Hello,

We are a start-up that mows solar parks and the banks around them. We need a radio-controlled slope mower that one person can steer from safe ground. Ten machines should be with our first crews next spring, then 30 a year.

It must work up, down and across banks of 15 degrees, in rain and dust, at 4 km/h or more. The cut should be at least 450 mm wide and adjustable from the remote control between 45 and 90 mm. Crews work four-hour shifts and can spare ten minutes of each for stops. Fuel or battery is your choice. Our chargers and lamps are 24 V. If the wheels are driven electrically, keep them within 1,000 W on a steep bank.

The mower has to pass under panel edges 650 mm above the ground and through 1.2 m gates. It travels on a trailer bed 1.7 m long, over ramps that carry 170 kg. We supply the satellite antenna, which screws onto a 5/8-11 stud and needs open sky.

Stumps and kerbs will be hit at full push. Our insurer asks for blade tips no faster than 96.5 m/s, a blade that stands still within 3 s of a stop command, and a machine that then holds itself on the bank.

A farm-implement fabrication shop will build it with two assemblers. No single tool may cost more than about 1,500 euros, and we expect to change details after the first season. Parts and labour should stay below 7,500 euros a machine.

Regards,
Operations, solar park mowing

---

**What a 15 degree bank asks**

I design for 130 kg, with about 65% on the rear wheels.

- Climbing: 1,275 N × sin 15° = 330 N, plus about 99 N of rolling drag in grass (8%). That is 429 N, or 45 N m at each of two 420 mm wheels.
- Crossing: free front wheels carry no side force, so the driven wheels must stop the nose from falling downhill. The centre of mass lies about 0.33 m ahead of the axle and the track is 0.91 m. Each wheel adds or holds back 330 × 0.33 / 0.91 = 120 N, or 25 N m. On a slanting climb both effects meet at one wheel, which then needs up to 53 N m.
- Impact: two wheels at 95 N m push with 2 × 95 / 0.21 = 905 N. I take 900 N on the front guard and 970 N on one caster.

**Where the energy comes from**

| Option | At the brief's limits | Result |
|---|---|---|
| Batteries only | The blade alone takes about 1.5 kW for 4 h, or 6 kWh: twenty 12 V, 26 Ah lead blocks, 160 kg | Leaves 10 kg for the machine; lithium would strain the price |
| Engine drives blade and wheels | The engine rises with the deck by 60 mm, so a belt to the chassis changes length | Needs a second transmission path for each wheel |
| Engine drives blade and alternator; wheels are electric | Two batteries, 16 kg; refuelling takes minutes | Chosen |

The 190 cc vertical-shaft engine gives 10 N m at 3,200 rpm. At full output the alternator takes 5.6 N m of that, so the controller slows the rover when the engine sags.

**Two driven wheels and two casters**

| Option | For | Against |
|---|---|---|
| Four driven wheels, skid-steered | Best grip across a bank | At a grip of 0.6, scrubbing round takes about 83 N m a side and tears turf; four gearmotors |
| Two driven wheels, two casters | Turns on the spot without scrubbing; two gearmotors | Grip across the bank rests on the rear tyres |

The second suits turf and price. The deck hangs between the axles. The swivels stand 988 mm ahead of the rear axle, so a caster swinging round clears the side plates by about 19 mm. That sets the length.

**Wheel drive**

| Per wheel | Needed | Available |
|---|---|---|
| Torque on a 15° climb | 45 N m, or 51 N m at 147 kg | 56 N m rated: 1.27 N m × 54 × 0.82 |
| Speed | 4 km/h | 55.6 rpm, 4.4 km/h |
| Holding torque after a stop | Up to 43 N m, or 49 N m at 147 kg, standing aslant | about 108 N m: 2 N m brake × 54 |

The gearboxes are 27:1 because the pieces add up to nearer 147 kg. At 24:1 the motors would give 1.27 × 48 × 0.82 = 50 N m against the 51 N m needed, and draw about 1,030 W. The controller holds each motor to 35.5 A, which keeps the peak at 95 N m and the push at 905 N.

A gearmotor on the wheel axis would carry the wheel's bumps in its own bearings. I set it 121 mm higher, under the cover, and drive down through a 2:1 chain. A 25 mm axle in two flanged bearing units takes the wheel load. At peak torque the chain pulls 95 / 0.0527 = 1.8 kN, a tenth of its breaking load. Slots give the motor 7 mm of take-up.

**Casters that meet kerbs**

970 N at axle height bends the 30 mm stem with 970 × 0.15 = 146 N m at its lower bearing, or 55 MPa. Two taper roller bearings with load centres 43 mm apart carry it. A 4 mm gusset ties each caster plate to the top tube against side blows.

**Blade, deck and lift**

At 3,200 rpm the tip-speed rule allows a radius of 288 mm. The 530 mm blade reaches 268 mm at its wing corners, so the tips run at 90 m/s. It bolts to the crankshaft through an adapter with two shear pins. There is no clutch: the blade turns whenever the engine runs. Pulling a starter cord would put someone right beside it, so the engine needs an electric starter worked from the remote control, at some cost in mass and price. The stop button must lock it out, so that nobody can start the blade while a hand is near it.

The deck is a folded 2.5 mm pan. Four 60 mm cranks on two shafts carry it, and a tie rod keeps the shafts in step. The actuator's 100 mm stroke swings the cranks from about −30° to +30°, which moves the cut from 41 to 101 mm. Lifting roughly 37 kg takes about 220 N; the actuator gives 1,500 N and locks itself.

The front guard is a 40 × 20 × 2 tube. 900 N at its middle gives 900 × 711 / 4 = 160 N m, about 145 MPa at the rivet-nut hole. It is set by hand in a column of holes and does not follow the lift.

**Pieces for a fabrication shop**

At 30 a year and 1,500 euros a tool, die castings and injection mouldings are out. Flat parts are laser-cut, round parts turned from bar. Spinning needs only a turned former.

| Pieces | Material | Process | What it asks of the shape |
|---|---|---|---|
| Side, motor and caster plates; cranks, links, lugs | S235, 4 to 8 mm | Laser; taps where needed | Flat outlines |
| Rails, cross tubes, front guard | S235 tube, 2 mm wall | Saw, drill | Large holes opposite screws that clamp one wall |
| Deck, battery tray, belt guard | S235, 1.5 to 2.5 mm | Laser, fold, weld corners | Pans with straight folds |
| Cover, electrical boxes | Aluminium 5052, 2 mm | Laser, fold; weld box corners | Flanges on straight lines |
| Rim halves | DC01, 2 mm | Spin, drill, weld in pairs | One round profile for all four |
| Axles; stems | C45; S355 | Turn; mill key seats in axles | Shoulders reached from each end |
| Swivel housings, link bosses | S235 | Turn | Bores masked for coating |
| Shaft blocks | Acetal | Mill | Bore and bolt holes in one set-up |
| Blade | Wear steel, 450 HB | Laser, bend, grind | Rounded relief at each wing |
| Flaps | EPDM, 4 mm | Cut from sheet | Plain strips |

Engine, alternator, gearmotors, actuator, bearings, chains, tyres, radios and lamps are bought.

**Stops and cables**

The stop button has two contacts. One opens the contactor that feeds wheels and lift. The other applies the wheel brakes, earths the ignition and applies the engine's flywheel brake. If the engine's cable breaks, that brake also falls on. A stop from the remote control acts through the control board's relays and brake switches. The program that does this, also when the radio link is lost, is still to be written and tested.

Power electronics sit in a rear box; control and satellite receiver sit in a front box beneath the antenna. The alternator lead runs along the right rail and the trunk for control power and signals along the left. The engine's and alternator's leads have slack for the lift.

**Assembly and service**

1. Weld and coat the frame, deck, shafts, forks and hubs.
2. Fit gearmotors, axles, chains and guards, then the lift.
3. Build the deck with its engine on a bench and raise it from below.
4. Fit guard, casters, batteries, boxes and cables.
5. Fit rear wheels and cover, then test every stop before fuelling.

Five screws and one antenna plug free the cover. One central bolt frees a rear wheel with its hub. The belt is set from above.

**Check against the brief**

| Target | Verdict |
|---|---|
| One person on safe ground | Missed at starting: the cord puts someone right beside the blade |
| 15° banks | Torque straight up met at 130 kg: 45 of 56 N m. At 147 kg, 51 N m leaves only 9% on an assumed grass drag, which must be measured first. A slanting climb asks up to 53 N m of one wheel at 130 kg and 60 N m at 147 kg, which is above the rating but within the 95 N m peak. Motor heat there, grip across wet grass and the engine's oil supply when tilted: to be tested |
| 4 km/h | Met by gearing: 4.4 km/h; speed on the climb to be tested |
| 1,000 W at 24 V | Met at 15° and 130 kg: 2 × 17 A × 24 V = 816 W. At 147 kg, 1,030 × 48 / 54 = 915 W rests on the same drag: to be measured, and the controller must cap the motors' joint power. Charging socket and lamps are 24 V |
| Cut 450 mm wide, 45 to 90 mm high | Met: 530 mm, 41 to 101 mm |
| Four-hour shift | To be tested, with refuelling |
| 650 mm height | Met: 567 mm at the whip aerials |
| 1.2 m gate | Met: 1,028 mm over the tyres, 1,057 mm with both casters turned out |
| 1.7 m bed | Met: 1.48 m with casters turned forward |
| 170 kg | Met by the sum of the pieces: 147 kg, before the starter is added; to be weighed |
| Antenna on 5/8-11 stud, open sky | Met: nothing stands over it; at the highest cut the engine, half a metre behind, tops it by about 25 mm |
| Tips at 96.5 m/s | Met at 3,200 rpm: 90 m/s. Unloaded, the engine must stay below 3,430 rpm: to be tested |
| Blade still in 3 s | 0.043 kg m² × 335 rad/s / 7 N m = 2.1 s; to be tested |
| Holds on the bank | Brakes met: 108 against 43 N m, or 49 N m at 147 kg; tyre grip to be tested |
| Stumps and kerbs | Guard and stem met for a steady push: 145 of 235 MPa and 55 of 345 MPa. Not shown for a strike at 4.4 km/h, which brings ½ × 147 × 1.22² = 110 J: the peak force must be worked out, and a buffer added if either part yields. At its lowest the guard's tube is 59 mm up, so lower stumps can strike the 2.5 mm baffle, which hangs 5 mm below the blade; the guard must reach below that baffle. Whole machine to be tested |
| Rain and dust | To be tested; lids have gaskets, cable entries are IP54 |
| Tools below 1,500 euros | Not costed; laser-cut, folded and turned parts serve it |
| 7,500 euros | Not costed; lead batteries, two gearmotors and parts without moulds serve it |
| Ten next spring, then 30 a year, by two assemblers | Not shown: build hours and delivery times are to be worked out. Later changes need no new moulds |

Known weak spots:

- A piece-by-piece sum of the mass comes nearer 147 kg. A long 15° climb then needs 51 N m, within the 56 N m rating, but a slanting one needs 53 × 147 / 130 = 60 N m at one wheel. That passes the rating, but the way back down asks only (43 − 10) × 147 / 130 = 37 N m, so over both the motor heats as at a steady √((60² + 37²) / 2) = 50 N m. That covers short climbs only; the time allowed at 60 N m must come from the motor's maker.
- On a 15° climb wheels and controls draw about 37 A at 130 kg and 42 A at 147 kg, and the alternator gives 35 A. The batteries cover the rest.
- The alternator limits its charge by voltage only, so flat batteries draw hard. Sealed lead batteries can overheat and vent that way, so the regulator must also hold their charging current to the maker's limit. That is missed: the alternator feeds wheels and batteries together, so its output alone doesn't show the charge. Still to be worked out are a current sensor in the battery lead, a regulator that obeys it, and the limit for the batteries we buy.
- Starting from safe ground is missed. Still to be worked out are a starter that turns engine, blade and alternator together from the 24 V batteries, its room beside the flywheel and brake, and its relay and lead, for all eight cable ways into the rear box are taken. The relay must be fed through the stop button, and the flywheel brake must be off before the starter turns.
- A nick in the blade's wing relief could start a crack, so it needs inspection at every sharpening.

The model below still has the cord start and the voltage-only regulator. I will not release it until the starter and the charging limit are in.

design.py (build123d, millimetres) builds the pieces and their assembly, and ends with product, the parts list, where each made piece names the folder of its shop programs. Its other words: bodies: what moves as one, the first standing still; joins: how the copies of a body hold; joints: a tree, each at 0 in the pose drawn; loops: pins that close a linkage; couples: gears, screws, belts and cables; rolls: how it runs on the floor; springs: their two ends; cables: drawn only; order: each copy with the way it comes from, and how far; show: about six seconds of the product at work; along: threaded on before the wire is fixed; yearly: how many are made in a year; spec: the ratings, loads, sizes and flows of such a product; drives: what moves each axis; tools: tool points with their payload. Part 1 of 4:

FILE: design.py
"""Hybrid mowing two chain-driven rear wheels, two casters and a hanging deck with a petrol engine.

z is up, y = 0 lies under the rear axle, the nose points to -y and +x is the rover's left.
Of two copies, the first is on the right side and the second on the left.
"""

import math

from build123d import *


SIDES = (-1, 1)  # right, left
BASE = (Align.CENTER, Align.CENTER, Align.MIN)
TOP = (Align.CENTER, Align.CENTER, Align.MAX)
CLEAR = {3: 3.4, 4: 4.5, 5: 5.5, 6: 6.6, 8: 9, 10: 11, 12: 13.5}  # clearance holes, ISO 273 medium
PLAY = 0.3  # room for powder and tolerance where one cut or folded piece slips over another
SLIP = 0.02  # off a shaft that slides into bought bearings


def polar(length, angle, start=(0, 0)):
    return (start[0] + length * math.cos(math.radians(angle)), start[1] + length * math.sin(math.radians(angle)))


# Rear wheels
TYRE_D, TYRE_W, LUGS, LUG_H = 420, 116, 28, 9
AXLE_Z = TYRE_D / 2
WHEEL_X = 455  # half the track
RIM_D, RIM_DEPTH, RIM_T = 298, 50, 2
BEAD_D, BEAD_W = 254, 88  # bead seat of a 10 inch tyre
DISH_D, DISH_H = 204, 32
VALVE_HOLE, VALVE_ANGLE = 8.2, 268
DISH_HOLE, DISH_HOLE_AT = 8, polar(85, 200)  # a small hole in the dish
HUB_D, HUB_T, STUD_PCD, STUDS = 134, 6, 110, 3
BOSS_D, BOSS_L = 45, 45
RIM_HOLE = BOSS_D + 0.5  # the boss centres the wheel
AXLE_D, AXLE_L, AXLE_TAP, COLLAR_D = 25, 200, 28, 30
AXLE_END = WHEEL_X + RIM_T
KEY_W, KEY_H, KEY_SEAT, KEY_TOP = 8, 7, 4, 15.8  # DIN 6885 for a 25 mm shaft
HUB_KEY_L, HUB_KEY_X = 32, 434
SPROCKET_KEY_L, SPROCKET_KEY_X = 25, 314

# Wheel drive, 27:1 planetary and 2:1 chain
CHAIN_PITCH, CHAIN_LINKS, ROLLER_D, TOOTH_W = 12.7, 40, 8.51, 7.2  # 08B-1, which breaks at ten times the peak pull of 1.8 kN
CHAIN_W, CHAIN_PLATE_T, CHAIN_PLATE_H = 7.8, 1.6, 11.8
WHEEL_TEETH, MOTOR_TEETH, GEAR_RATIO = 26, 13, 27
CHAIN_X, CHAIN_C, CHAIN_ANGLE = 325, 127.5, 72
MOTOR_AT = polar(CHAIN_C, CHAIN_ANGLE, (0, AXLE_Z))
MOTOR_PLATE_X, MOTOR_PLATE_T = 290, 6
GEARBOX_W, GEARBOX_BOLTS, GEARBOX_PILOT, GEARBOX_L, MOTOR_D, MOTOR_L, BRAKE_L = 92, 72, 65, 82, 84, 124, 32
OUTPUT_D, OUTPUT_L, OUTPUT_KEY_Z = 20, 42, 26
SLACKEN, TAKE_UP = 3, 7  # the motor's way in its slots, enough for 2.7 % of chain wear
SLOTS_AT = polar((TAKE_UP - SLACKEN) / 2, CHAIN_ANGLE, MOTOR_AT)
UNIT_D, UNIT_PILOT, UNIT_PCD, UNIT_T, UNIT_SPIGOT, UNIT_RING, UNIT_GRUB_Z = 115, 70, 90, 7, 6, (-4.3, 29.8), 24.8  # UCFC205
AXLE_SLOT = 28
STRAP_T, STRAP_LOW, STRAP_HIGH, STRAP_SCREW_X, STRAP_LIP = 1.5, 144, 386, 320, 22  # chain guards, inside
RIVET_NUT = {5: (7, 10, 1, 6.5, 12), 6: (9, 13, 1.5, 7.5, 14)}  # hole, head, its height, and the depths of the thread's ends
RIVET_NUT_D, RIVET_NUT_HEAD = RIVET_NUT[5][0], RIVET_NUT[5][2]

# Chassis
FRAME_X, SIDE_T = 366, 4  # outer face of the side plates
INNER_X = FRAME_X - SIDE_T
SILL_LOW, SILL_TOP, SILL_REAR, SILL_FRONT = 40, 156, -228, -657
RAIL_W, TUBE, TUBE_WALL, TUBE_R, VENT_D = 20, 40, 2, 4, 6  # 40 x 20 x 2 and 40 x 40 x 2
RAIL_Z, RAIL_FRONT, RAIL_REAR = 342, -905, 140
RAIL_X = INNER_X - RAIL_W / 2
CROSS_Z = RAIL_Z - TUBE
REAR_TUBE_Y, MID_TUBE_Y, TOP_TUBE_Y = RAIL_REAR - TUBE / 2, -58, RAIL_FRONT + TUBE / 2
NOSE_TUBE_Y, NOSE_TUBE_Z = -810, 208
SETTING_Y, SETTING_Z, SETTING_PITCH, SETTINGS = -738, 79, 12, 11  # a column of holes; the front guard's bolt goes in one of the lower eight
TAB_W, TAB_H, TAB_EDGE, TAB_T = 30, 40, 12, 6
EAR_L, EAR_H, EAR_HOLES = 58, 32, (22, 46)
STAY_W, STAY_FOOT, STAY_RAMP = 30, 32, 30
PLATE_T = 8  # caster plates, cranks, links and lugs

# Casters
CASTER_D, CASTER_W, CASTER_RIM_D, CASTER_LUGS = 200, 60, 124, 30
SWIVEL_X, SWIVEL_Y, TRAIL = 375, -988, 52
CASTER_PLATE_Z, CASTER_PLATE_X, CASTER_PLATE_Y = 266, (320, 452), (-1068, -895)
GUSSET_FOOT, GUSSET_HEAD, GUSSET_H, GUSSET_LAP, GUSSET_SNIPE = 40, 70, 70, 18, 6
FORK_Z, FORK_W, FORK_L, FORK_T, FORK_EYE, CROWN_T = 236, 76, 58, 4, 20, 10  # top face, inside width
WHEEL_BEARING, SEAT_TIGHT = (15, 21.4, 35, 11), 0.02  # 6202
CONE_BORE, CUP_D, TAPER_W, CUP_W = 30, 55, 17, 13  # 32006; the pair's load centres lie 43 apart
SEAL_H, SEAL_GAP, LAND_H = 7, 1, 16
LAND_Z = SEAL_H + SEAL_GAP + TAPER_W
HOUSING_D, HOUSING_H, HOUSING_Z, HOUSING_LAND = 64, LAND_Z + LAND_H + TAPER_W, 239, 49
FLANGE_D, FLANGE_T, FLANGE_PCD = 102, 6, 84
STEM_SPIGOT, STEM_COLLAR, STEM_TAP = 30, 40, 26
SLEEVE_BORE, SPACER_D = 10.5, 20
SPACER_L = (FORK_W - CASTER_W - PLAY) / 2

# Cover; places on it are (across, forward of the rear edge) and, on the skirts, (forward, down)
COVER_T, COVER_R, FOLD_R = 2, 18, 2
COVER_REAR, COVER_Z, COVER_SLOPE, COVER_L = 166, 446, 2.7, 1178
COVER_X = INNER_X + TAB_T  # inner face of the skirts
COVER_HALF = COVER_X - COVER_R
SKIRT_REAR, SKIRT_KNEE, SKIRT_FRONT = 182, (1008, 57), (1150, 32)
SKIRT_SCREWS, SKIRT_HOLE, TOP_SCREW = ((382, 78), (919, 37)), (382, 114), 932
OPENING_HALF, OPENING_REAR, OPENING_FRONT, BAY_X, BAY_REAR = 150, 422, 868, 236, 660
NOSE_ANGLE, NOSE_L, CHIN_ANGLE, CHIN_L, NOTCH_HALF, NOTCH_R = 27, 86, 46, 58, 105, 87
CHEEK = ((0, 3), (28, 3), (80, 49), (76, 55), (0, 55))  # (back, up the chin)
TAIL_H, TAIL_LIP, TAIL_GAP = 150, 26, 206
DISC_D, DISC_T, PUCK_AT, PUCK_D, PUCK_STUD = 224, 1.5, 250, 100, 12

# Deck below its top
CUT_HEIGHT, BLADE_L, BLADE_W, BLADE_T = 50, 530, 56, 4
EDGE_L, EDGE_ANGLE, EDGE_LAND, WING_L, WING_W, WING_ANGLE = 110, 30, 0.3, 110, 22, 28
WING_RELIEF_L, WING_RELIEF_DEPTH, WING_RELIEF_R, WING_RUN_OUT_L, WING_RUN_OUT_R = 16, 7, 6, 60, 30  # the rounded bend relief beside each wing
DECK_Z, DECK_T, DECK_X, DECK_REAR, DECK_FRONT, DECK_LIP = 152, 2.5, 342.5, -135, -778, 44
ENGINE_Y, ENGINE_PCD, ENGINE_PILOT, ENGINE_H = -490, 203, 60, 278
BAFFLE_R, BAFFLE_LOW, BAFFLE_GAP, BAFFLE_RELIEF, GATE_ARC = 275, 45, 30, (56, 7), 38  # gap and gate in degrees
CRANK_D, CRANK_END, PULLEY_TOP, PULLEY_H = 25, 72, 142, 20
ENGINE_PULLEY, ALTERNATOR_PULLEY, BELT_C, BELT_ANGLE = 112, 56, 279.2, 152  # datum diameters; XPZ 825 belt
BELT_W, BELT_H, BELT_PITCH_H, GROOVE_DEPTH = 8.5, 8, 2, 11  # SPZ groove, ISO 4183
BELT_SLACKEN, BELT_TAKE_UP, NECK_W = 24, 16, 8.5  # the alternator shaft's way in and out; the square neck of its bolts
BELT_Z = PULLEY_TOP - PULLEY_H / 2
ADAPTER_D, ADAPTER_FLANGE_D, ADAPTER_FLANGE_T, BLADE_PINS, BLADE_PIN_D, BLADE_WASHER_D = 40, 62, 12, 48, 6, 58
ADAPTER_L = PULLEY_TOP - PULLEY_H - CUT_HEIGHT - BLADE_T
CRANK_KEY_L, CRANK_KEY_Z = 50, 113
BLADE_BOLT_D, BLADE_BOLT_PITCH = 9.525, 25.4 / 24  # 3/8-24 UNF
ALTERNATOR_D, ALTERNATOR_H, ALTERNATOR_EARS, ALTERNATOR_SHAFT, ALTERNATOR_HOLE = 156, 134, 200, 17, 72
STATOR_LOW, STATOR_H, ALTERNATOR_EAR_H = 38, 17, 18
GUARD_W, GUARD_H, GUARD_T, GUARD_ENDS, GUARD_FOOT, GUARD_SCREWS = 140, 46, 1.5, (-70, 332), 26, (108, 204)
FLAP_L, FLAP_T, FLAP_LOW, FLAP_PITCH, FLAP_SCREWS, STRIP_W, STRIP_T = 2 * (INNER_X - 4), 4, 30, 160, 5, 20, 2.5
REAR_FLAP_Z = DECK_Z - DECK_LIP + 16
BAR_Y, PEG_Z = -797, 3 * SETTING_PITCH  # front guard: the middle of its tube, and its peg above the bolt

# Deck lift
SHAFT_D, SHAFT_YS = 20, (-260, -808)
CRANK_L, TIE_ARM, LEVER_L, LIFT_ANGLE = 60, 65, 100, -20
CRANK_X, LINK_GAP, LINK_EYE, LINK_WAIST = 302, 1.25, 20, 12
SHOULDER_D, SHOULDER_L = 8, 10  # ISO 7379
LINK_BOSS_D, LINK_SPIGOT, LINK_BOSS_L = 22, 16, (INNER_X - DECK_X - PLATE_T) / 2 - LINK_GAP
HANGER_L, HANGER_ROD, LUG_W = 150, 104, 36
DRAG_L, DRAG_AT, DRAG_ANGLE = 170, (-298, 138), 184
BLOCK_L, BLOCK_H, BLOCK_T, BLOCK_BOLTS, BLOCK_BORE, BLOCK_DEPTH, BLOCK_LEAD = 68, 36, 20, 48, 20.2, 15, 0.8
SHAFT_L = 2 * (INNER_X - RAIL_W - BLOCK_T + BLOCK_DEPTH) - 1
ACTUATOR_X, ACTUATOR_FORK, ACTUATOR_SHUT, STROKE, ACTUATOR_PIN = 256, 21, 205, 100, 6
STUB_D, STUB_Y, FOOT_ANGLE = 25, -527, -105
STUB_X = ACTUATOR_X - ACTUATOR_FORK / 2 - PLATE_T - 6
STUB_L, TIE_L = INNER_X - STUB_X, SHAFT_YS[0] - SHAFT_YS[1]
CRANK_PINS = [polar(CRANK_L, LIFT_ANGLE, (y, RAIL_Z)) for y in SHAFT_YS]
LUG_PINS = [(y, z - HANGER_L) for y, z in CRANK_PINS]
TIE_PINS = [polar(TIE_ARM, LIFT_ANGLE - 90, (y, RAIL_Z)) for y in SHAFT_YS]
DRAG_PIN = polar(DRAG_L, DRAG_ANGLE, DRAG_AT)
ROD_PIN, FOOT_PIN = polar(LEVER_L, LIFT_ANGLE - 90, (SHAFT_YS[1], RAIL_Z)), polar(LEVER_L, FOOT_ANGLE, (STUB_Y, RAIL_Z))
ACTUATOR_L = math.dist(ROD_PIN, FOOT_PIN)

# M8 rod ends of the hangers, ISO 12240-4
ROD_END_D = 8  # bore in the ball (H7)
ROD_END_TH = 8  # thread
ROD_END_B = 12  # ball width
ROD_END_C = 9  # eye width
ROD_END_HEAD = 22  # eye diameter
ROD_END_BALL = 15.88  # ball diameter
ROD_END_H = 36  # ball's centre to the end of the shank
ROD_END_TL = 16  # thread length
ROD_END_NECK = 12.5  # shank diameter
ROD_END_AF = 14  # hexagon across flats
ROD_END_HEX = 5  # hexagon length

# Bushes of the links' pivots, ISO 3547
PIVOT_BORE = 8  # shaft diameter
PIVOT_OD = 10  # housing bore
PIVOT_L = 9.5  # length in all, flange included
PIVOT_FLANGE = 15  # flange diameter
PIVOT_WALL = 1.0  # wall and flange thickness
PIVOT_CH = 0.6  # length of the 20 degree lead-in outside

# Batteries
BATTERY, BATTERY_GAP = (175, 166, 125), 9
TRAY_L, TRAY_W, TRAY_H, TRAY_T, TRAY_Z = 367, 174, 40, 2, 278
LINER_W, LINER_T = 25, 3  # foam tape round the tray, which the batteries press to 2
TRAY_Y = MID_TUBE_Y - RAIL_W / 2 - TRAY_W / 2
BATTERY_TOP = TRAY_Z + TRAY_T + BATTERY[2]
CLAMP_L, CLAMP_W = 160, 40
POLE_X, POLE_Y, POLE_D, POLE_H = 66, 62, 16, 6

# Boxes
BOX_T, LID_H, GASKET_GAP, GASKET_T, GASKET_W, LID_SCREW_DROP = 2, 18, 2, 3, 10, 12
NOSE_BOX, NOSE_BOX_Z = (236, 252, 103), 173
NOSE_BOX_Y = NOSE_TUBE_Y - TUBE / 2 - 2 - NOSE_BOX[1] / 2
NOSE_LID_Z = NOSE_BOX_Z + NOSE_BOX[2] + GASKET_GAP + BOX_T
PILOT_AT, USB_AT, CLIP_X, CLIP_Z = (-46, 221), (3, 231), 80, 230
ENTRY, ENTRY_WINDOW, ENTRY_SCREWS = (148, 39, 17), (115, 24), 133  # split cable entry; the plugs pass its window
NOSE_ENTRY_Z, NOSE_WAYS = 248, [16 * k for k in range(-3, 4)]
POWER_BOX, POWER_BOX_Z, POWER_BOLT_X = (400, 180, 125), 322, 184
POWER_LID_Y = RAIL_REAR + POWER_BOX[2] + GASKET_GAP + BOX_T
POWER_ENTRY_X, POWER_ENTRY_Z, ENTRY_WAYS = 100, 388, [21 * (k - 1.5) for k in range(4)]
PANEL_HOLE, SMA_HOLE, STANDOFF_HOLE, STANDOFF_H = 22.3, 6.5, 4.2, 8
CLINCH = {4: (5.4, 7.9, 2), 6: (8.7, 11, 4)}  # clinch nuts: hole, body and its height
DRIVE_BOARD, DRIVE_BOARD_X, DRIVE_BOARD_Z = (124, 80), 100, 332
CONTROL_BOARD, CONTROL_BOARD_Y = (170, 110), -925
JUNCTION_BOARD, JUNCTION_AT = (140, 48), (102, 262)
DRIVE_SOCKETS = {"supply": (-52, 0), "motor": (52, 0), "logic": (-33, 33), "encoder": (38, 33)}
CONTROL_SOCKETS = {"right lamp": (-68, 47), "engine": (-44, 47), "actuator": (-16, 47), "trunk": (32, 47), "left lamp": (68, 47), "pilot": (-46, -47), "service": (-22, -47), "receiver": (20, -47)}
JUNCTION_SOCKETS = {"right drive": (-38, -17), "left drive": (22, -17), "modem": (50, -17), "receiver": (22, -3), "supply": (-50, 15), "coil": (-32, 15), "stop": (-16, 15), "trunk": (30, 15)}
BOARD_T, BOARD_EDGE, BOARD_HOLE = 1.6, 4.5, 3.2
HEAT_PAD, HEAT_PAD_X = (50, 44, 7), 8  # behind a drive board's switches, pressed to 6
CONTACTOR_AT, FUSE_AT, BUS_AT = (0, 334), (-16, 260), (-124, 274)
CONTACTOR, FUSE, BUS = (46, 46, 56, 2, 1), (60, 40, 20, 2, 2), (90, 20, 10, 5, 1)  # length, width, height, terminals along and across; MIDI fuses span 30, ISO 8820-5
TERMINAL_H, FOOT_W = 12, 14
STOP_AT, END_WALL_AT = (-50, 368), (218, 290)  # the stop button on the lid; isolator and charging socket on the box's ends
TIE_YS, LOOM_X, LOOM_D, COAX_D = (-180, -335, -660), 347, 9.5, 5  # the cables on the rails

# Antennas and lamps
DOME_Y, DOME_D, POST_D, POST_H, POST_BORE, POST_FLOOR, POST_PCD = -1042, 182, 82, 58, 54, 14, 68
MAST_D, MAST_PITCH, MAST_L = 15.875, 25.4 / 11, 18  # 5/8-11 UNC
TNC_AT, TNC_D, TNC_L = polar(52, 52), 12, 12  # under the antenna, beside the post
WHIP_X, WHIP_Y, WHIP_L, WHIP_TILT = 75, 209, 142, 14
AERIAL_X, AERIAL_Z, AERIAL_L, AERIAL_TILT = 95, 382, 82, 38
LAMP_X, LAMP_Y, LAMP_Z, LAMP_W, LAMP_FOOT_Y, LAMP_FOOT_W, LAMP_PIVOT_Z = 431, -1051, 342, 84, -1016, 34, 292
BRACKET_T, BRACKET_W = 3, 24


# Features that many pieces share


def rounded_outline(points):
    """A closed outline through (x, y) or (x, y, corner radius)."""
    with BuildSketch() as outline:
        Polygon(*[p[:2] for p in points], align=None)
        for x, y, radius in (p for p in points if len(p) == 3):
            fillet(outline.vertices().sort_by_distance((x, y, 0))[0], radius)
    face = outline.sketch.face()
    return face if face.normal_at().Z > 0 else -face


def panel(plane, points, thickness):
    extrude(plane * rounded_outline(points), amount=thickness, dir=plane.z_dir)


def bend(plane, start, end, angle, thickness, radius):
    """Folds the edge from start to end of a panel that lies to its left; a positive angle folds toward the plane's z.
    Gives the plane of the next panel, with its origin in the middle of the fold and y pointing away from it."""
    a, b = plane.from_local_coords(start), plane.from_local_coords(end)
    up, along = plane.z_dir, (b - a).normalized()
    hinge = Axis(a + up * (thickness + radius if angle > 0 else -radius), -along if angle > 0 else along)
    edge = Face(Wire.make_polygon([a, b, b + up * thickness, a + up * thickness]))
    revolve(edge, axis=hinge, revolution_arc=abs(angle))
    turn = Location(hinge.position) * Location((0, 0, 0), hinge.direction, abs(angle)) * Location(-hinge.position)
    return Plane(turn * Plane((a + b) / 2, x_dir=-along, z_dir=up).location)


def oblong(width, length, radius=None):
    """The outline of a plain flange, with its free corners rounded."""
    corner = (radius,) if radius else ()
    return [(-width / 2, 0), (width / 2, 0), (width / 2, length, *corner), (-width / 2, length, *corner)]


def pan(length, width, depth, thickness):
    """An open box of these outside sizes, its floor on z = 0, folded up at a radius of one thickness."""
    # The four corner seams are welded shut before coating; their beads are left off
    x, y = length / 2 - 2 * thickness, width / 2 - 2 * thickness
    corners = [(-x, -y), (x, -y), (x, y), (-x, y)]
    panel(Plane.XY, corners, thickness)
    for a, b in zip(corners, corners[1:] + corners[:1]):
        wall = bend(Plane.XY, a, b, 90, thickness, thickness)
        panel(wall, oblong(math.dist(a, b) + 2 * thickness - 0.6, depth - 2 * thickness), thickness)


def drill(diameter, places, depth=12):
    """Holes along the z of each place, as deep to one side as to the other."""
    add([place * Solid.make_cylinder(diameter / 2, 2 * depth, Plane.XY.offset(-depth)) for place in places], mode=Mode.SUBTRACT)


def turned(profile):
    """Revolves (radius, z) or (radius, z, corner radius) about z."""
    revolve(Plane.XZ * rounded_outline(profile), axis=Axis.Z)


def ring(bore, outside, low, high, lead=0.0):
    """The profile of a ring, with its four edges broken by lead."""
    a, b = bore / 2, outside / 2
    if not lead:
        return [(a, low), (b, low), (b, high), (a, high)]
    return [(a + lead, low), (b - lead, low), (b, low + lead), (b, high - lead), (b - lead, high), (a + lead, high), (a, high - lead), (a, low + lead)]


def keyway(width, top, length=200):
    """A hub's keyway toward +x."""
    add(Pos(0, -width / 2, -length / 2) * Solid.make_box(top, width, length), mode=Mode.SUBTRACT)


def key_seat(shaft_d, z, length, width, depth):
    """A shaft's seat for a round-ended key, toward +x."""
    with BuildSketch(Plane((shaft_d / 2 - depth, 0, z), x_dir=(0, 0, 1), z_dir=(1, 0, 0))) as slot:
        SlotOverall(length, width)
    extrude(slot.sketch, amount=depth, dir=(1, 0, 0), mode=Mode.SUBTRACT)


def facing(at, way, x_dir=None):
    """A place whose z points that way."""
    return Plane(at, x_dir=x_dir or ((0, 1, 0) if abs(way[0]) > 0.9 else (1, 0, 0)), z_dir=way).location


def outward(side, x, at, turn=0):
    """A place x from the middle at (y, z), its z pointing out of that side and its x turned up from +y."""
    return facing((side * x, *at), (side, 0, 0), (0, *polar(1, turn)))


def inward(side, x, at, turn=0):
    return facing((side * x, *at), (-side, 0, 0), (0, *polar(1, turn)))


def upright(side, x, thickness, at=(0, 0), turn=0):
    """The place of a plate drawn in (y, z), whose inner face stands x from the middle."""
    return facing((x if side > 0 else -x - thickness, *at), (1, 0, 0), (0, *polar(1, turn)))


def around(diameter, count, start=0.0, z=0.0):
    return [Pos(*polar(diameter / 2, start + 360 * k / count), z) for k in range(count)]


def corners_of(length, width, z=0.0):
    return [Pos(sx * length / 2, sy * width / 2, z) for sx in SIDES for sy in SIDES]


FLIP = Rot(180, 0, 0)
COVER_AT = Pos(0, COVER_REAR, COVER_Z) * Rot(COVER_SLOPE, 0, 0)  # the middle of the top's rear edge
COVER_SCREWS = [tuple((COVER_AT * Pos(0, -along, -down)).position)[1:] for along, down in SKIRT_SCREWS]
DECK_Y = (DECK_REAR + DECK_FRONT) / 2
ENGINE_AT = Pos(0, ENGINE_Y, DECK_Z)
BELT_AT = ENGINE_AT * Rot(0, 0, BELT_ANGLE)  # its x points from the crankshaft to the alternator
ALTERNATOR_AT = BELT_AT * Pos(BELT_C, 0, 0)
FLAP_XS = [FLAP_PITCH * (k - (FLAP_SCREWS - 1) / 2) for k in range(FLAP_SCREWS)]


# Chassis


UNIT_BOLTS = around(UNIT_PCD, 4, 45)


def unit_seat():
    """The bore that centres a bearing unit by its spigot, and its bolt holes; a mandrel lines the bores up in the welding jig."""
    drill(UNIT_PILOT + PLAY, [Pos(0, AXLE_Z)])
    drill(CLEAR[10], [Pos(0, AXLE_Z) * p for p in UNIT_BOLTS])


def make_side_plate():
    plate_top, jaw = CASTER_PLATE_Z + PLATE_T + 0.2, CASTER_PLATE_Y[1]
    with BuildPart() as plate:
        with BuildSketch():
            with BuildLine():
                Polyline((-AXLE_SLOT / 2, AXLE_Z), (-AXLE_SLOT / 2, 140), (-140, SILL_LOW), (-815, SILL_LOW), (-815, 130))
                ThreePointArc((-815, 130), (-845, 210), (-925, 254))  # the arch in which the caster swings
                Polyline((-925, 254), (-925, CASTER_PLATE_Z), (jaw, CASTER_PLATE_Z), (jaw, plate_top), (-950, plate_top), (-950, 290), (RAIL_FRONT, RAIL_Z + 8), (-868, RAIL_Z + 8), (-852, 304))
                ThreePointArc((-852, 304), (-738, 257), (SILL_FRONT, SILL_TOP))  # gooseneck
                Polyline((SILL_FRONT, SILL_TOP), (SILL_REAR, SILL_TOP), (-150, 236), (-90, RAIL_Z + 8), (RAIL_REAR + 8, RAIL_Z + 8), (RAIL_REAR + 8, 270), (48, STRAP_LOW - 2), (AXLE_SLOT / 2, STRAP_LOW - 2))
                Polyline((AXLE_SLOT / 2, STRAP_LOW - 2), (AXLE_SLOT / 2, AXLE_Z), (-AXLE_SLOT / 2, AXLE_Z))  # the axle comes in from below
            make_face()
            with Locations([(SETTING_Y, SETTING_Z + k * SETTING_PITCH) for k in range(SETTINGS)]):
                Circle(CLEAR[6] / 2, mode=Mode.SUBTRACT)
            with Locations(DRAG_AT):
                Circle((LINK_SPIGOT + PLAY) / 2, mode=Mode.SUBTRACT)
            with Locations([(SLOTS_AT[0] + s * GEARBOX_BOLTS / 2, SLOTS_AT[1] - GEARBOX_BOLTS / 2) for s in SIDES]):
                Circle(12, mode=Mode.SUBTRACT)  # way in for the key to the gearbox's lower screws
        extrude(amount=SIDE_T, dir=(0, 0, 1))
        unit_seat()
    return plate.part


def tube(width, length, holes):
    """Rectangular tube TUBE high along x, about its middle."""
    with BuildPart() as part:
        with BuildSketch(Plane.YZ):
            RectangleRounded(width, TUBE, TUBE_R)
            RectangleRounded(width - 2 * TUBE_WALL, TUBE - 2 * TUBE_WALL, TUBE_R - TUBE_WALL, mode=Mode.SUBTRACT)
        extrude(amount=length / 2, both=True)
        for x, wall, diameter in holes:
            drill(diameter, [facing((x, wall * width / 2, 0), (0, 1, 0))], 2 * TUBE_WALL)
    return part.part


RAIL_Y = (RAIL_FRONT + RAIL_REAR) / 2
# Each tube: width, length, and the holes in its side walls as (along, wall, diameter).
# A screw clamps one wall only; its head or nut goes in through a larger hole opposite
RAIL = (RAIL_W, RAIL_REAR - RAIL_FRONT, [
    *[(y + s * BLOCK_BOLTS / 2 - RAIL_Y, wall, d) for y in SHAFT_YS for s in SIDES for wall, d in ((1, CLEAR[6]), (-1, 12))],
    *[(STUB_Y - RAIL_Y, wall, STUB_D + 0.25) for wall in SIDES],
    (COVER_SCREWS[0][0] - RAIL_Y, -1, 24),
])
REAR_TUBE = (TUBE, 2 * INNER_X, [(s * STRAP_SCREW_X, 1, RIVET_NUT_D) for s in SIDES])
MIDDLE_TUBE = (RAIL_W, 2 * INNER_X, [(s * STRAP_SCREW_X, -1, RIVET_NUT_D) for s in SIDES])
NOSE_TUBE, TOP_TUBE = (TUBE, 2 * INNER_X, [(0, 1, VENT_D)]), (TUBE, 2 * (INNER_X - RAIL_W), [(0, 1, VENT_D)])


def make_rail():
    return tube(*RAIL)


def make_rear_tube():
    return tube(*REAR_TUBE)


def make_middle_tube():
    return tube(*MIDDLE_TUBE)


def make_nose_tube():
    return tube(*NOSE_TUBE)


def make_top_tube():
    return tube(*TOP_TUBE)


def chain_case(front, rear):
    """The lower half of the room round a chain, from front to rear."""
    return [(front, 178), (-36, STRAP_LOW), (44, STRAP_LOW), (rear, 262)]


def make_motor_plate():
    """Notched for both cross tubes; it is also the chain case's inner wall."""
    front, rear = MID_TUBE_Y - RAIL_W / 2, RAIL_REAR
    with BuildPart() as plate:
        panel(Plane.XY, chain_case(front, rear) + [(rear, STRAP_HIGH, 6), (front, STRAP_HIGH, 6)], MOTOR_PLATE_T)
        with BuildSketch():
            for y, depth in ((front, RAIL_W), (rear, TUBE)):
                with Locations((y, CROSS_Z)):
                    Rectangle(2 * depth, TUBE + 2 * PLAY)
            with Locations((0, AXLE_Z - 30)):
                SlotCenterToCenter(60, AXLE_SLOT, rotation=90)
            with Locations(SLOTS_AT):
                SlotCenterToCenter(SLACKEN + TAKE_UP, GEARBOX_PILOT + 0.5, rotation=CHAIN_ANGLE)
                with GridLocations(GEARBOX_BOLTS, GEARBOX_BOLTS, 2, 2):
                    SlotCenterToCenter(SLACKEN + TAKE_UP, CLEAR[8], rotation=CHAIN_ANGLE)
        extrude(amount=MOTOR_PLATE_T, mode=Mode.SUBTRACT)
        unit_seat()
    return plate.part


CASTER_TAPS = {8: around(FLANGE_PCD, 4, 45), 6: [Pos(LAMP_X - SWIVEL_X, LAMP_FOOT_Y - SWIVEL_Y)]}  # M8 and M6


def make_caster_plate():
    """About the swivel's axis, x outward; the right one lies upside down."""
    x0, x1 = (x - SWIVEL_X for x in CASTER_PLATE_X)
    y0, y1 = (y - SWIVEL_Y for y in CASTER_PLATE_Y)
    with BuildPart() as plate:
        panel(Plane.XY, [(x0, y0, 8), (x1, y0, 8), (x1, 40, 8), (30, y1, 8), (x0, y1, 8)], PLATE_T)
        drill(HOUSING_D + 0.5, [Pos()])
        for size, places in CASTER_TAPS.items():
            drill(size, places)
    return plate.part


def make_caster_gusset():
    """It takes a caster's side load from its plate to the top tube; x runs inward from the side plate, and the snipe clears that seam."""
    with BuildPart() as gusset:
        panel(Plane.XY, [(0, GUSSET_SNIPE), (GUSSET_SNIPE, 0), (GUSSET_FOOT, 0), (GUSSET_HEAD, GUSSET_H - GUSSET_LAP), (GUSSET_HEAD, GUSSET_H, 4), (0, GUSSET_H)], SIDE_T)
    return gusset.part


def make_tab():
    """Welded to a tube; it takes a screw of the cover or of the power box."""
    with BuildPart() as tab:
        with BuildSketch():
            with Locations((0, TAB_EDGE - TAB_H / 2)):
                RectangleRounded(TAB_W, TAB_H, 4)
            Circle(3, mode=Mode.SUBTRACT)  # tapped M6
        extrude(amount=TAB_T)
    return tab.part


STAY_AT = Pos(0, RAIL_FRONT + 6, RAIL_Z + TUBE / 2)
STAY_PAD = STAY_AT.inverse() * COVER_AT * Pos(0, -TOP_SCREW, -COVER_T)  # where the top screw meets the stay


def make_cover_stay():
    """Carries the middle of the cover ahead of the opening."""
    pad, slope, ramp = STAY_PAD.position, math.tan(math.radians(COVER_SLOPE)), math.tan(math.radians(STAY_RAMP))
    knee = (pad.Z - pad.Y * slope - TAB_T + STAY_FOOT * ramp) / (ramp - slope)
    top = [(0, TAB_T), (STAY_FOOT, TAB_T), (knee, TAB_T + (knee - STAY_FOOT) * ramp), (pad.Y + 14, pad.Z + 14 * slope)]
    with BuildPart() as stay:
        with BuildSketch(Plane.YZ):
            with BuildLine():
                face = FilletPolyline(*top, radius=[1.5 * TAB_T, 2.5 * TAB_T])
                offset(face, amount=TAB_T, side=Side.RIGHT)
            make_face()
        extrude(amount=STAY_W / 2, both=True)
        drill(6, [STAY_PAD])  # tapped M6
    return stay.part


STRAP_FRONT, STRAP_REAR = MID_TUBE_Y - RAIL_W / 2 - RIVET_NUT_HEAD, RAIL_REAR + RIVET_NUT_HEAD
STRAP_NUTS = [facing((s * STRAP_SCREW_X, y - way * RIVET_NUT_HEAD, CROSS_Z), (0, way, 0)) for y, way in ((STRAP_FRONT, -1), (STRAP_REAR, 1)) for s in SIDES]
LOWER_STRAP_X, UPPER_STRAP_Y = (INNER_X + MOTOR_PLATE_X + MOTOR_PLATE_T) / 2, (STRAP_FRONT + STRAP_REAR) / 2
LOWER_STRAP_W, UPPER_STRAP_W = (2 * (room - 1 - 2 * STRAP_T) for room in (INNER_X - LOWER_STRAP_X, INNER_X - RAIL_W - STRAP_SCREW_X))


def strap(inside, width, holes):
    """A folded strip round the chain, whose inner face runs counter-clockwise through these (y, z)."""
    with BuildPart() as part:
        with BuildSketch(Plane.YZ):
            with BuildLine():
                offset(FilletPolyline(*inside, radius=STRAP_T), amount=STRAP_T, side=Side.RIGHT)
            make_face()
        extrude(amount=width / 2, both=True)
        drill(CLEAR[5], [facing((x, y, CROSS_Z), (0, 1, 0)) for x in holes for y, z in (inside[0], inside[-1])])
    return part.part


def make_lower_chain_guard():
    """It spans from motor plate to side plate, and its lips close their axle slots; two pairs of holes suit it to either side."""
    holes, x, t = [s * (LOWER_STRAP_X - STRAP_SCREW_X) for s in SIDES], LOWER_STRAP_W / 2, STRAP_T
    with BuildPart() as guard:
        add(strap([(STRAP_FRONT, CROSS_Z + 14), *chain_case(STRAP_FRONT, STRAP_REAR), (STRAP_REAR, CROSS_Z + 14)], LOWER_STRAP_W, holes))
        for s in SIDES:
            panel(bend(Plane.XY.offset(STRAP_LOW - t), (s * x, -s * STRAP_LIP), (s * x, s * STRAP_LIP), 90, t, t), oblong(2 * STRAP_LIP, STRAP_LIP + 2, 3), t)
    return guard.part


def make_upper_chain_guard():
    """About its middle; its lip, toward +x, reaches down to the rail."""
    x, y, t = UPPER_STRAP_W / 2, STRAP_REAR + STRAP_T - UPPER_STRAP_Y, STRAP_T
    with BuildPart() as guard:
        add(strap([(y, CROSS_Z - 14), (y, STRAP_HIGH), (-y, STRAP_HIGH), (-y, CROSS_Z - 14)], UPPER_STRAP_W, [0]))
        panel(bend(Plane.XY.offset(STRAP_HIGH), (x, 7 - y), (x, y - 7), -90, t, t), oblong(2 * (y - 7), STRAP_LIP, 3), t)
    return guard.part


def make_box_ear():
    with BuildPart() as ear:
        panel(Plane.XY, [(0, -EAR_H / 2), (0, EAR_H / 2), (-EAR_L, EAR_H / 2, 4), (-EAR_L, -EAR_H / 2, 4)], SIDE_T)
        drill(CLEAR[6], [Pos(-y, 0) for y in EAR_HOLES])
    return ear.part


def make_battery_tray():
    with BuildPart() as tray:
        pan(TRAY_L, TRAY_W, TRAY_H, TRAY_T)
        drill(CLEAR[8], [Pos()])
        drill(70, [Pos(s * (BATTERY[0] + BATTERY_GAP) / 2, 0) for s in SIDES])  # drains
    return tray.part


def make_battery_clamp():
    with BuildPart() as clamp:
        with BuildSketch():
            RectangleRounded(CLAMP_L, CLAMP_W, 6)
            Circle(CLEAR[8] / 2, mode=Mode.SUBTRACT)
        extrude(amount=SIDE_T)
    return clamp.part


# Cover


def make_cover():
    """Its top's outer face lies on z = 0, from the rear edge toward -y."""
    top, rear, t = Plane.XY.offset(-COVER_T), -FOLD_R - COVER_T, COVER_T
    drop = COVER_R + t  # of the skirts' flat faces
    with BuildPart() as cover:
        with BuildSketch(top):
            with Locations((0, (rear - COVER_L) / 2)):
                Rectangle(2 * COVER_HALF, COVER_L + rear)
            add(rounded_outline([(-OPENING_HALF, -OPENING_REAR, 6), (-OPENING_HALF, -OPENING_FRONT, 6), (BAY_X, -OPENING_FRONT, 6), (BAY_X, -BAY_REAR, 25), (OPENING_HALF, -BAY_REAR, 20), (OPENING_HALF, -OPENING_REAR, 35)]), mode=Mode.SUBTRACT)
            with Locations((0, DOME_Y - COVER_REAR)):
                Circle(NOTCH_R, mode=Mode.SUBTRACT)
            with Locations((0, -PUCK_AT)):
                Circle(CLEAR[PUCK_STUD] / 2, mode=Mode.SUBTRACT)
            with Locations((0, -TOP_SCREW)):
                Circle(CLEAR[6] / 2, mode=Mode.SUBTRACT)
        extrude(amount=t)
        start, middle = 6, (6 + SKIRT_FRONT[0]) / 2
        for s in SIDES:
            a, b = [(s * COVER_HALF, -SKIRT_FRONT[0]), (s * COVER_HALF, -start)][::s]
            skirt = bend(top, a, b, -90, t, COVER_R)
            edge = [(start, drop), (start, SKIRT_REAR, 6), SKIRT_KNEE, SKIRT_FRONT, (SKIRT_FRONT[0], drop)]
            panel(skirt, [(s * (along - middle), down - drop, *r) for along, down, *r in edge], t)
            drill(CLEAR[6], [facing((s * COVER_X, -along, -down), (1, 0, 0)) for along, down in SKIRT_SCREWS])
            drill(5, [facing((s * COVER_X, -SKIRT_HOLE[0], -SKIRT_HOLE[1]), (1, 0, 0))])
            # one horn of the nose: brow, chin and two cheeks
            half = (COVER_HALF - NOTCH_HALF) / 2
            a, b = sorted([(s * NOTCH_HALF, -COVER_L), (s * COVER_HALF, -COVER_L)])
            brow = bend(top, a, b, -NOSE_ANGLE, t, FOLD_R)
            half_chin = half + rear
            panel(brow, [(-half, 0), (half, 0), (half_chin, NOSE_L), (-half_chin, NOSE_L)], t)
            chin = bend(brow, (half_chin, NOSE_L), (-half_chin, NOSE_L), -CHIN_ANGLE, t, FOLD_R)
            panel(chin, oblong(2 * half_chin, CHIN_L), t)
            low, high = CHIN_L - CHEEK[0][1], CHIN_L - CHEEK[-1][1]
            for e in SIDES:
                a, b = [(e * half_chin, high), (e * half_chin, low)][::e]
                cheek = bend(chin, a, b, -90, t, FOLD_R)
                panel(cheek, [(e * (up - CHIN_L / 2), back) for back, up in CHEEK], t)
        tail = bend(top, (COVER_HALF - 2, rear), (2 - COVER_HALF, rear), -90, t, FOLD_R)
        edge = [(COVER_HALF - 2, 0), (COVER_HALF - 2, TAIL_H, 6), (TAIL_GAP, TAIL_H, 6), (TAIL_GAP, TAIL_LIP, 4)]
        panel(tail, edge + [(-x, *rest) for x, *rest in edge[::-1]], t)
    return cover.part


def make_ground_disc():
    with BuildPart() as disc:
        with BuildSketch():
            Circle(DISC_D / 2)
            Circle(CLEAR[PUCK_STUD] / 2, mode=Mode.SUBTRACT)
        extrude(amount=DISC_T)
    return disc.part


# Rear wheels

RIM_INSIDE = [(RIM_HOLE / 2, RIM_T), (DISH_D / 2, RIM_T), (BEAD_D / 2 - RIM_T, DISH_H), (BEAD_D / 2 - RIM_T, BEAD_W / 2 + RIM_T), (RIM_D / 2 - 7, BEAD_W / 2 + RIM_T), (RIM_D / 2 - 1.5, RIM_DEPTH + 1)]
RIM_R = 5
DISH_SLOPE = math.degrees(math.atan2(DISH_H - RIM_T, RIM_INSIDE[2][0] - RIM_INSIDE[1][0]))
VALVE_AT = Rot(0, 0, VALVE_ANGLE) * Pos((RIM_INSIDE[1][0] + RIM_INSIDE[2][0]) / 2, 0, (RIM_T + DISH_H) / 2) * Rot(0, -DISH_SLOPE, 0)


def make_rim_half():
    """Two of them are welded back to back at the edge of the dish; the tyre is levered on through the well between them."""
    with BuildPart() as rim:
        with BuildSketch(Plane.XZ):
            with BuildLine():
                inside = FilletPolyline(*RIM_INSIDE, radius=RIM_R)
                offset(inside, amount=RIM_T, side=Side.RIGHT)
            make_face()
        revolve(axis=Axis.Z)
        drill(CLEAR[10], around(STUD_PCD, STUDS))
        drill(VALVE_HOLE, [VALVE_AT], 5)
        drill(DISH_HOLE, [Pos(DISH_HOLE_AT)])
    return rim.part


def tread(blocks, radius, height, count):
    """Rows of blocks round a tyre: (across, width, length, skew, share of a pitch)."""
    lugs = []
    for across, width, length, skew, phase in blocks:
        lug = Pos(radius - height, 0, across) * Rot(skew, 0, 0) * Box(2 * height, length, width, mode=Mode.PRIVATE)
        lugs += [Rot(0, 0, 360 * (k + phase) / count) * lug for k in range(count)]
    add(lugs)
    add(Solid.make_cylinder(radius, 200, Plane.XY.offset(-100)), mode=Mode.INTERSECT)


def both_sides(half):
    return half + [(r, -z, *rest) for r, z, *rest in half[::-1]]


def make_tyre():
    bead, crown, w = BEAD_D / 2, TYRE_D / 2 - LUG_H, TYRE_W / 2
    outside = [(bead, 35), (bead, BEAD_W / 2 - 4), (bead + 4, BEAD_W / 2), (RIM_D / 2 - 1, BEAD_W / 2), (RIM_D / 2 + 8, w, 14), (crown - 15, w), (crown - 14, w + 1.2), (crown - 11, w + 1.2), (crown - 10, w), (crown - 7, w), (crown - 7, w - 1.5), (crown + 3, w - 1.5), (crown + 3, w - 7), (crown, w - 9)]
    inside = [(crown - 8, w - 8, 12), (RIM_D / 2 + 12, w - 8, 10), (RIM_D / 2, 35)]
    with BuildPart() as tyre:
        turned(both_sides(outside[::-1])[:len(outside)] + inside[::-1] + [(r, -z, *rest) for r, z, *rest in inside] + [(r, -z, *rest) for r, z, *rest in outside])
        tread([(38, 26, 24, 14, 0), (-38, 26, 24, -14, 0), (12, 20, 22, -20, 0.5), (-12, 20, 22, 20, 0.5)], TYRE_D / 2, LUG_H - 2, LUGS)
    return tyre.part


def make_tyre_valve():
    with BuildPart() as valve:
        turned([(0, -RIM_T - 2), (7, -RIM_T - 2), (7, -RIM_T), (VALVE_HOLE / 2, -RIM_T), (VALVE_HOLE / 2, 3), (3.5, 14), (3.5, 22), (4, 22), (4, 32, 1.5), (0, 32)])
    return valve.part


def make_hub_disc():
    with BuildPart() as disc:
        with BuildSketch():
            Circle(HUB_D / 2)
            Circle(CLEAR[12] / 2, mode=Mode.SUBTRACT)
            with PolarLocations(STUD_PCD / 2, STUDS):
                Circle(CLEAR[10] / 2, mode=Mode.SUBTRACT)
        extrude(amount=HUB_T)
    return disc.part


HUB_BOSS = ring(AXLE_D, BOSS_D, 0, BOSS_L, 2)  # the weld to the disc fills the chamfer, so that the rim lies flat


def make_hub_boss():
    with BuildPart() as boss:
        turned(HUB_BOSS)
        keyway(KEY_W, KEY_TOP)
    return boss.part


AXLE_R = (AXLE_D - SLIP) / 2
COLLAR = [x - AXLE_END + AXLE_L for x in (CHAIN_X + TOOTH_W / 2, FRAME_X + UNIT_RING[0])]  # sprocket and outer bearing stop on its faces
AXLE = [
    (0, 0), (AXLE_D / 2 - 1, 0), (AXLE_R, 1), (AXLE_R, COLLAR[0]), (COLLAR_D / 2, COLLAR[0]),
    (COLLAR_D / 2, COLLAR[1]), (AXLE_R, COLLAR[1]), (AXLE_R, AXLE_L - 1), (AXLE_D / 2 - 1, AXLE_L), (0, AXLE_L),
]
AXLE_KEYS = [(x - AXLE_END + AXLE_L, length) for x, length in ((SPROCKET_KEY_X, SPROCKET_KEY_L), (HUB_KEY_X, HUB_KEY_L))]


def tapped_hole(diameter, pitch, depth, place):
    """A blind thread down from the place, with its drilled run-out."""
    core, floor = (diameter - pitch) / 2, depth + 3 * pitch
    profile = [(0, 0), (diameter / 2, 0), (diameter / 2, -depth), (core, -depth), (core, -floor), (0, -floor - core * math.tan(math.radians(20)))]
    add(place * Solid.revolve(Plane.XZ * rounded_outline(profile), 360, Axis.Z), mode=Mode.SUBTRACT)


def make_axle():
    with BuildPart() as axle:
        turned(AXLE)
        tapped_hole(12, 1.75, AXLE_TAP, Pos(0, 0, AXLE_L))
        for z, length in AXLE_KEYS:
            key_seat(AXLE_D, z, length, KEY_W, KEY_SEAT)
    return axle.part


# Casters


def make_fork_crown():
    with BuildPart() as crown:
        Box(FORK_W, FORK_L, CROWN_T, align=BASE)
        drill(STEM_SPIGOT + 0.3, [Pos()])
    return crown.part


def make_fork_leg():
    """From the swivel's axis at the crown's top; the wheel trails toward +x."""
    drop, heel = FORK_Z - CASTER_D / 2, FORK_L / 2
    with BuildPart() as leg:
        panel(Plane.XY, [(-heel, -3), (heel, -3), (heel, -23), (TRAIL + FORK_EYE + 4, -drop - FORK_EYE, FORK_EYE - 6), (TRAIL - FORK_EYE + 2, -drop - FORK_EYE, FORK_EYE - 6), (-heel, -23)], FORK_T)
        drill(SLEEVE_BORE, [Pos(TRAIL, -drop)])
    return leg.part


STEM_SEAT, STEM_FOOT, STEM_R = HOUSING_Z + SEAL_H + SEAL_GAP - FORK_Z, CROWN_T + 5, (CONE_BORE - SLIP) / 2  # it is welded under the crown
STEM_TOP = HOUSING_Z + HOUSING_H - 0.5 - FORK_Z
STEM = [(0, -STEM_FOOT), (STEM_SPIGOT / 2 - 0.5, -STEM_FOOT), (STEM_SPIGOT / 2, 0.5 - STEM_FOOT), (STEM_SPIGOT / 2, 0), (STEM_COLLAR / 2, 0), (STEM_COLLAR / 2, STEM_SEAT - 1), (STEM_COLLAR / 2 - 1, STEM_SEAT), (STEM_R, STEM_SEAT), (STEM_R, STEM_TOP - 0.8), (STEM_R - 0.8, STEM_TOP), (0, STEM_TOP)]


def make_stem():
    with BuildPart() as stem:
        turned(STEM)
        tapped_hole(12, 1.75, STEM_TAP, Pos(0, 0, STEM_TOP))
    return stem.part


SEAT_R, FLANGE_Z = (CUP_D - SEAT_TIGHT) / 2, CASTER_PLATE_Z - FLANGE_T - HOUSING_Z
SWIVEL_HOUSING = [
    (SEAT_R + 0.5, 0), (HOUSING_D / 2 - 0.5, 0), (HOUSING_D / 2, 0.5), (HOUSING_D / 2, FLANGE_Z), (FLANGE_D / 2, FLANGE_Z), (FLANGE_D / 2, FLANGE_Z + FLANGE_T),
    (HOUSING_D / 2, FLANGE_Z + FLANGE_T), (HOUSING_D / 2, HOUSING_H - 1), (HOUSING_D / 2 - 1, HOUSING_H), (SEAT_R + 0.5, HOUSING_H), (SEAT_R, HOUSING_H - 0.5),
    (SEAT_R, LAND_Z + LAND_H), (HOUSING_LAND / 2, LAND_Z + LAND_H), (HOUSING_LAND / 2, LAND_Z), (SEAT_R, LAND_Z), (SEAT_R, 0.5),
]


def make_swivel_housing():
    with BuildPart() as housing:
        turned(SWIVEL_HOUSING)
        drill(CLEAR[8], around(FLANGE_PCD, 4, 45, FLANGE_Z))
    return housing.part


def plain_turned(profile):
    with BuildPart() as part:
        turned(profile)
    return part.part


AXLE_SLEEVE = ring(SLEEVE_BORE, WHEEL_BEARING[0] - 2 * SLIP, 0, FORK_W, 0.5)
WHEEL_SPACER = ring(WHEEL_BEARING[0] + 0.2, SPACER_D, 0, SPACER_L, 0.3)
SWIVEL_SPACER = ring(CONE_BORE + 0.2, CONE_BORE + 6, 0, LAND_H, 0.3)  # paired with its housing, to leave up to 0.05 of end play


def make_axle_sleeve():
    return plain_turned(AXLE_SLEEVE)


def make_wheel_spacer():
    return plain_turned(WHEEL_SPACER)


def make_swivel_spacer():
    return plain_turned(SWIVEL_SPACER)


def make_caster_tyre():
    bead, crown, w = CASTER_RIM_D / 2 - 5, CASTER_D / 2 - 4, CASTER_W / 2
    with BuildPart() as tyre:
        turned(both_sides([(bead, w - 8), (bead + 5, w - 8), (bead + 10, w, 6), (crown, w, 14)]))
        add(Solid.make_torus((bead + crown) / 2 + 1, 14), mode=Mode.SUBTRACT)
        tread([(16, 13, 12, 12, 0), (-16, 13, 12, -12, 0), (0, 13, 12, 0, 0.5)], CASTER_D / 2, 4, CASTER_LUGS)
    return tyre.part


def make_caster_rim():
    bead, w, seat = CASTER_RIM_D / 2 - 5, CASTER_W / 2, (WHEEL_BEARING[2] - SEAT_TIGHT) / 2
    with BuildPart() as rim:
        turned(both_sides([(14, w - WHEEL_BEARING[3]), (seat, w - WHEEL_BEARING[3]), (seat, w), (seat + 5, w), (seat + 7, 4, 3), (bead - 7, 4, 3), (bead - 4, w - 4), (bead + 5, w - 4, 1.5), (bead + 5, w - 8), (bead, w - 8)]))
    return rim.part


def make_dust_cap():
    r, low, high = HOUSING_D / 2, 28, 35.5
    return plain_turned([(0, high), (11.5, high), (11.5, low), (r - 0.7, low), (r - 0.7, 0), (r + 1.5, 0), (r + 1.5, low + 1.5, 1.4), (13, low + 1.5), (13, high + 1.5, 1.4), (0, high + 1.5)])


def make_bearing_cup():
    """Its back lies on z = 0."""
    return plain_turned([(22.1, 0), (CUP_D / 2 - 1, 0), (CUP_D / 2, 1), (CUP_D / 2, CUP_W), (25.8, CUP_W)])


def make_bearing_cone():
    """Rollers and cage are drawn as one ring"""
    r = CONE_BORE / 2
    return plain_turned([(r, 0), (18.5, 0), (18.5, 1.5), (22.48, 1.5), (25.75, CUP_W), (24, 15), (21.5, 15), (21.5, TAPER_W), (r + 1, TAPER_W), (r, TAPER_W - 1)])


def make_swivel_seal():
    """Its back lies on z = 0; the lip presses on the stem's collar."""
    lip, r = STEM_COLLAR / 2, CUP_D / 2
    return plain_turned([(lip + 0.5, 0), (r, 0), (r, SEAL_H - 0.5), (r - 0.5, SEAL_H), (r - 2, SEAL_H), (r - 2, 2), (lip + 2.5, 2), (lip + 2.5, 6), (lip + 0.8, 6), (lip - 0.2, 4.8), (lip + 0.5, 2.5)])


# Deck

DECK_AT = Pos(0, DECK_Y, DECK_Z) * Rot(0, 180, 0)  # it is a pan, upside down
ENGINE_SCREWS = [ENGINE_AT * p for p in around(ENGINE_PCD, 3, 90)]
ALTERNATOR_SCREWS = [ALTERNATOR_AT * Pos(0, s * ALTERNATOR_EARS / 2) for s in SIDES]
GUARD_Y = GUARD_W / 2 + GUARD_FOOT / 2 + 1
GUARD_PLACES = [BELT_AT * Pos(x, s * GUARD_Y) for s in SIDES for x in GUARD_SCREWS]


SQUARE_HOLE = NECK_W + PLAY
SWING_IN, SWING_OUT = (math.degrees((2 * way + SQUARE_HOLE / 2) / ALTERNATOR_EARS) for way in (BELT_SLACKEN, BELT_TAKE_UP))

def make_deck():
    here = DECK_AT.inverse()
    pivot = here * ALTERNATOR_SCREWS[0]
    with BuildPart() as deck:
        pan(2 * DECK_X, DECK_REAR - DECK_FRONT, DECK_LIP, DECK_T)
        drill(ENGINE_PILOT + 0.5, [here * ENGINE_AT])
        drill(ALTERNATOR_HOLE, [here * ALTERNATOR_AT * Pos((BELT_TAKE_UP - BELT_SLACKEN) / 2, 0)])
        drill(CLEAR[8], [here * p for p in ENGINE_SCREWS])
        # The alternator swings about one bolt and the other runs in a slot; both are held by their necks, so the belt is set from above
        with Locations(pivot):
            Box(SQUARE_HOLE, SQUARE_HOLE, 4 * DECK_T, mode=Mode.SUBTRACT)
        with BuildSketch(Plane(pivot * Rot(0, 0, 90 - SWING_OUT) * Pos(ALTERNATOR_EARS, 0) * Rot(90, 0, 0))) as slot:
            Rectangle(SQUARE_HOLE, 4 * DECK_T)
        revolve(slot.sketch, axis=Axis(pivot.position, Plane(pivot).z_dir), revolution_arc=SWING_OUT + SWING_IN, mode=Mode.SUBTRACT)
        drill(CLEAR[6], [here * p for p in GUARD_PLACES] + [here * facing((x, DECK_REAR, REAR_FLAP_Z), (0, 1, 0)) for x in FLAP_XS])
        drill(LINK_SPIGOT + PLAY, [here * outward(s, DECK_X, DRAG_PIN) for s in SIDES])
    return deck.part


BAFFLE_H, BAFFLE_ARC = DECK_Z - DECK_T - BAFFLE_LOW, 360 - BAFFLE_GAP
GATE_R, GATE_H = BAFFLE_R + DECK_T + 1, BAFFLE_H - GUARD_H


def rolled(radius, low, high, arc, mode=Mode.ADD):
    """A band of the deck's sheet round z, from +x on."""
    with BuildSketch(Plane.XZ) as section:
        with Locations((radius + DECK_T / 2, (low + high) / 2)):
            Rectangle(DECK_T, high - low)
    revolve(section.sketch, axis=Axis.Z, revolution_arc=arc, mode=mode)


def make_baffle():
    """Rings the blade down to 5 below its edge, so that the clippings are mulched and fall out underneath.
    The belt guard passes through its gap, and the head of the alternator's bolt through the relief."""
    length, depth = BAFFLE_RELIEF
    with BuildPart() as baffle:
        rolled(BAFFLE_R, 0, BAFFLE_H, BAFFLE_ARC)
        rolled(BAFFLE_R, BAFFLE_H - depth, BAFFLE_H, math.degrees(length / (BAFFLE_R + DECK_T / 2)), Mode.SUBTRACT)
    return baffle.part


def make_baffle_gate():
    """Welded under the belt guard, it laps both ends of the baffle."""
    with BuildPart() as gate:
        rolled(GATE_R, 0, GATE_H, GATE_ARC)
    return gate.part


LUG_H_PIN = LUG_PINS[0][1] - DECK_Z


def make_deck_lug():
    with BuildPart() as lug:
        panel(Plane.XY, [(-LUG_W / 2, -LUG_H_PIN), (LUG_W / 2, -LUG_H_PIN), (11, 12, 9), (-11, 12, 9)], PLATE_T)
        drill(8, [Pos()])  # tapped M8
    return lug.part


def make_belt_guard():
    """A pan that the deck closes; x runs from the crankshaft to the alternator, the feet's top lies on z = 0.
    Its corner seams are welded shut; their beads are left off"""
    t, middle = GUARD_T, sum(GUARD_ENDS) / 2
    floor, x, y = Plane.XY.offset(-GUARD_H), (GUARD_ENDS[1] - GUARD_ENDS[0]) / 2 - 2 * t, GUARD_W / 2 - 2 * t
    top, root, lap = GUARD_H - 2 * t - PLAY, GUARD_H - 4 * t, t - 0.3
    with BuildPart() as guard:
        panel(floor, [(middle - x, -y), (middle + x, -y), (middle + x, y), (middle - x, y)], t)
        for s in SIDES:
            panel(bend(floor, (middle + s * x, -s * y), (middle + s * x, s * y), 90, t, t), oblong(2 * (y + lap), top), t)
            wall = bend(floor, (middle + s * x, s * y), (middle - s * x, s * y), 90, t, t)
            a, b = sorted(s * (end - middle) for end in (GUARD_SCREWS[0] - 16, GUARD_SCREWS[1] + 16))
            panel(wall, [(-x - lap, 0), (x + lap, 0), (x + lap, top), (b + 2, top), (b + 2, root), (a - 2, root), (a - 2, top), (-x - lap, top)], t)
            panel(bend(wall, (b, root), (a, root), -90, t, t), oblong(b - a, GUARD_FOOT - t, 4), t)
        drill(ADAPTER_D + 3, [Pos(0, 0, -GUARD_H)])
        drill(8, [Pos(GUARD_ENDS[1] - 16, 0, -GUARD_H)])  # a drain, outside the baffle
        drill(CLEAR[6], [Pos(along, s * GUARD_Y) for s in SIDES for along in GUARD_SCREWS])
    return guard.part


def make_blade():
    """Its underside lies on z = 0; it turns clockwise seen from above."""
    x, y, wing = BLADE_L / 2, BLADE_W / 2, BLADE_W / 2 - WING_W + 8
    root, waist = x - WING_L, wing - WING_RELIEF_DEPTH
    half = [(x, -y), (x, wing), (root, wing), (root, waist, WING_RELIEF_R), (root - WING_RELIEF_L, waist, WING_RUN_OUT_R), (root - WING_RUN_OUT_L, y)]
    run = BLADE_T / math.tan(math.radians(EDGE_ANGLE))
    with BuildPart() as blade:
        panel(Plane.XY, half + [(-u, -v, *radius) for u, v, *radius in half], BLADE_T)
        for s in SIDES:
            panel(bend(Plane.XY, (s * x, s * wing), (s * (x - WING_L), s * wing), WING_ANGLE, BLADE_T, 3 * BLADE_T), oblong(WING_L, WING_W), BLADE_T)
            with BuildSketch(Plane.YZ.offset(s * x)):
                Polygon((-s * y, EDGE_LAND), (-s * (y - run), BLADE_T + EDGE_LAND), (-s * y, BLADE_T + EDGE_LAND), align=None)
            extrude(amount=EDGE_L, dir=(-s, 0, 0), mode=Mode.SUBTRACT)  # cutting edge
        drill(BLADE_BOLT_D + 0.3, [Pos()])
        drill(BLADE_PIN_D + 0.4, around(BLADE_PINS, 2))
    return blade.part


def make_blade_washer():
    """It bridges the adapter's bore and covers both shear pins."""
    with BuildPart() as washer:
        with BuildSketch():
            Circle(BLADE_WASHER_D / 2)
            Circle((BLADE_BOLT_D + 0.3) / 2, mode=Mode.SUBTRACT)
        extrude(amount=BLADE_T)
    return washer.part


CRANK_BORE = CRANK_D + 0.03
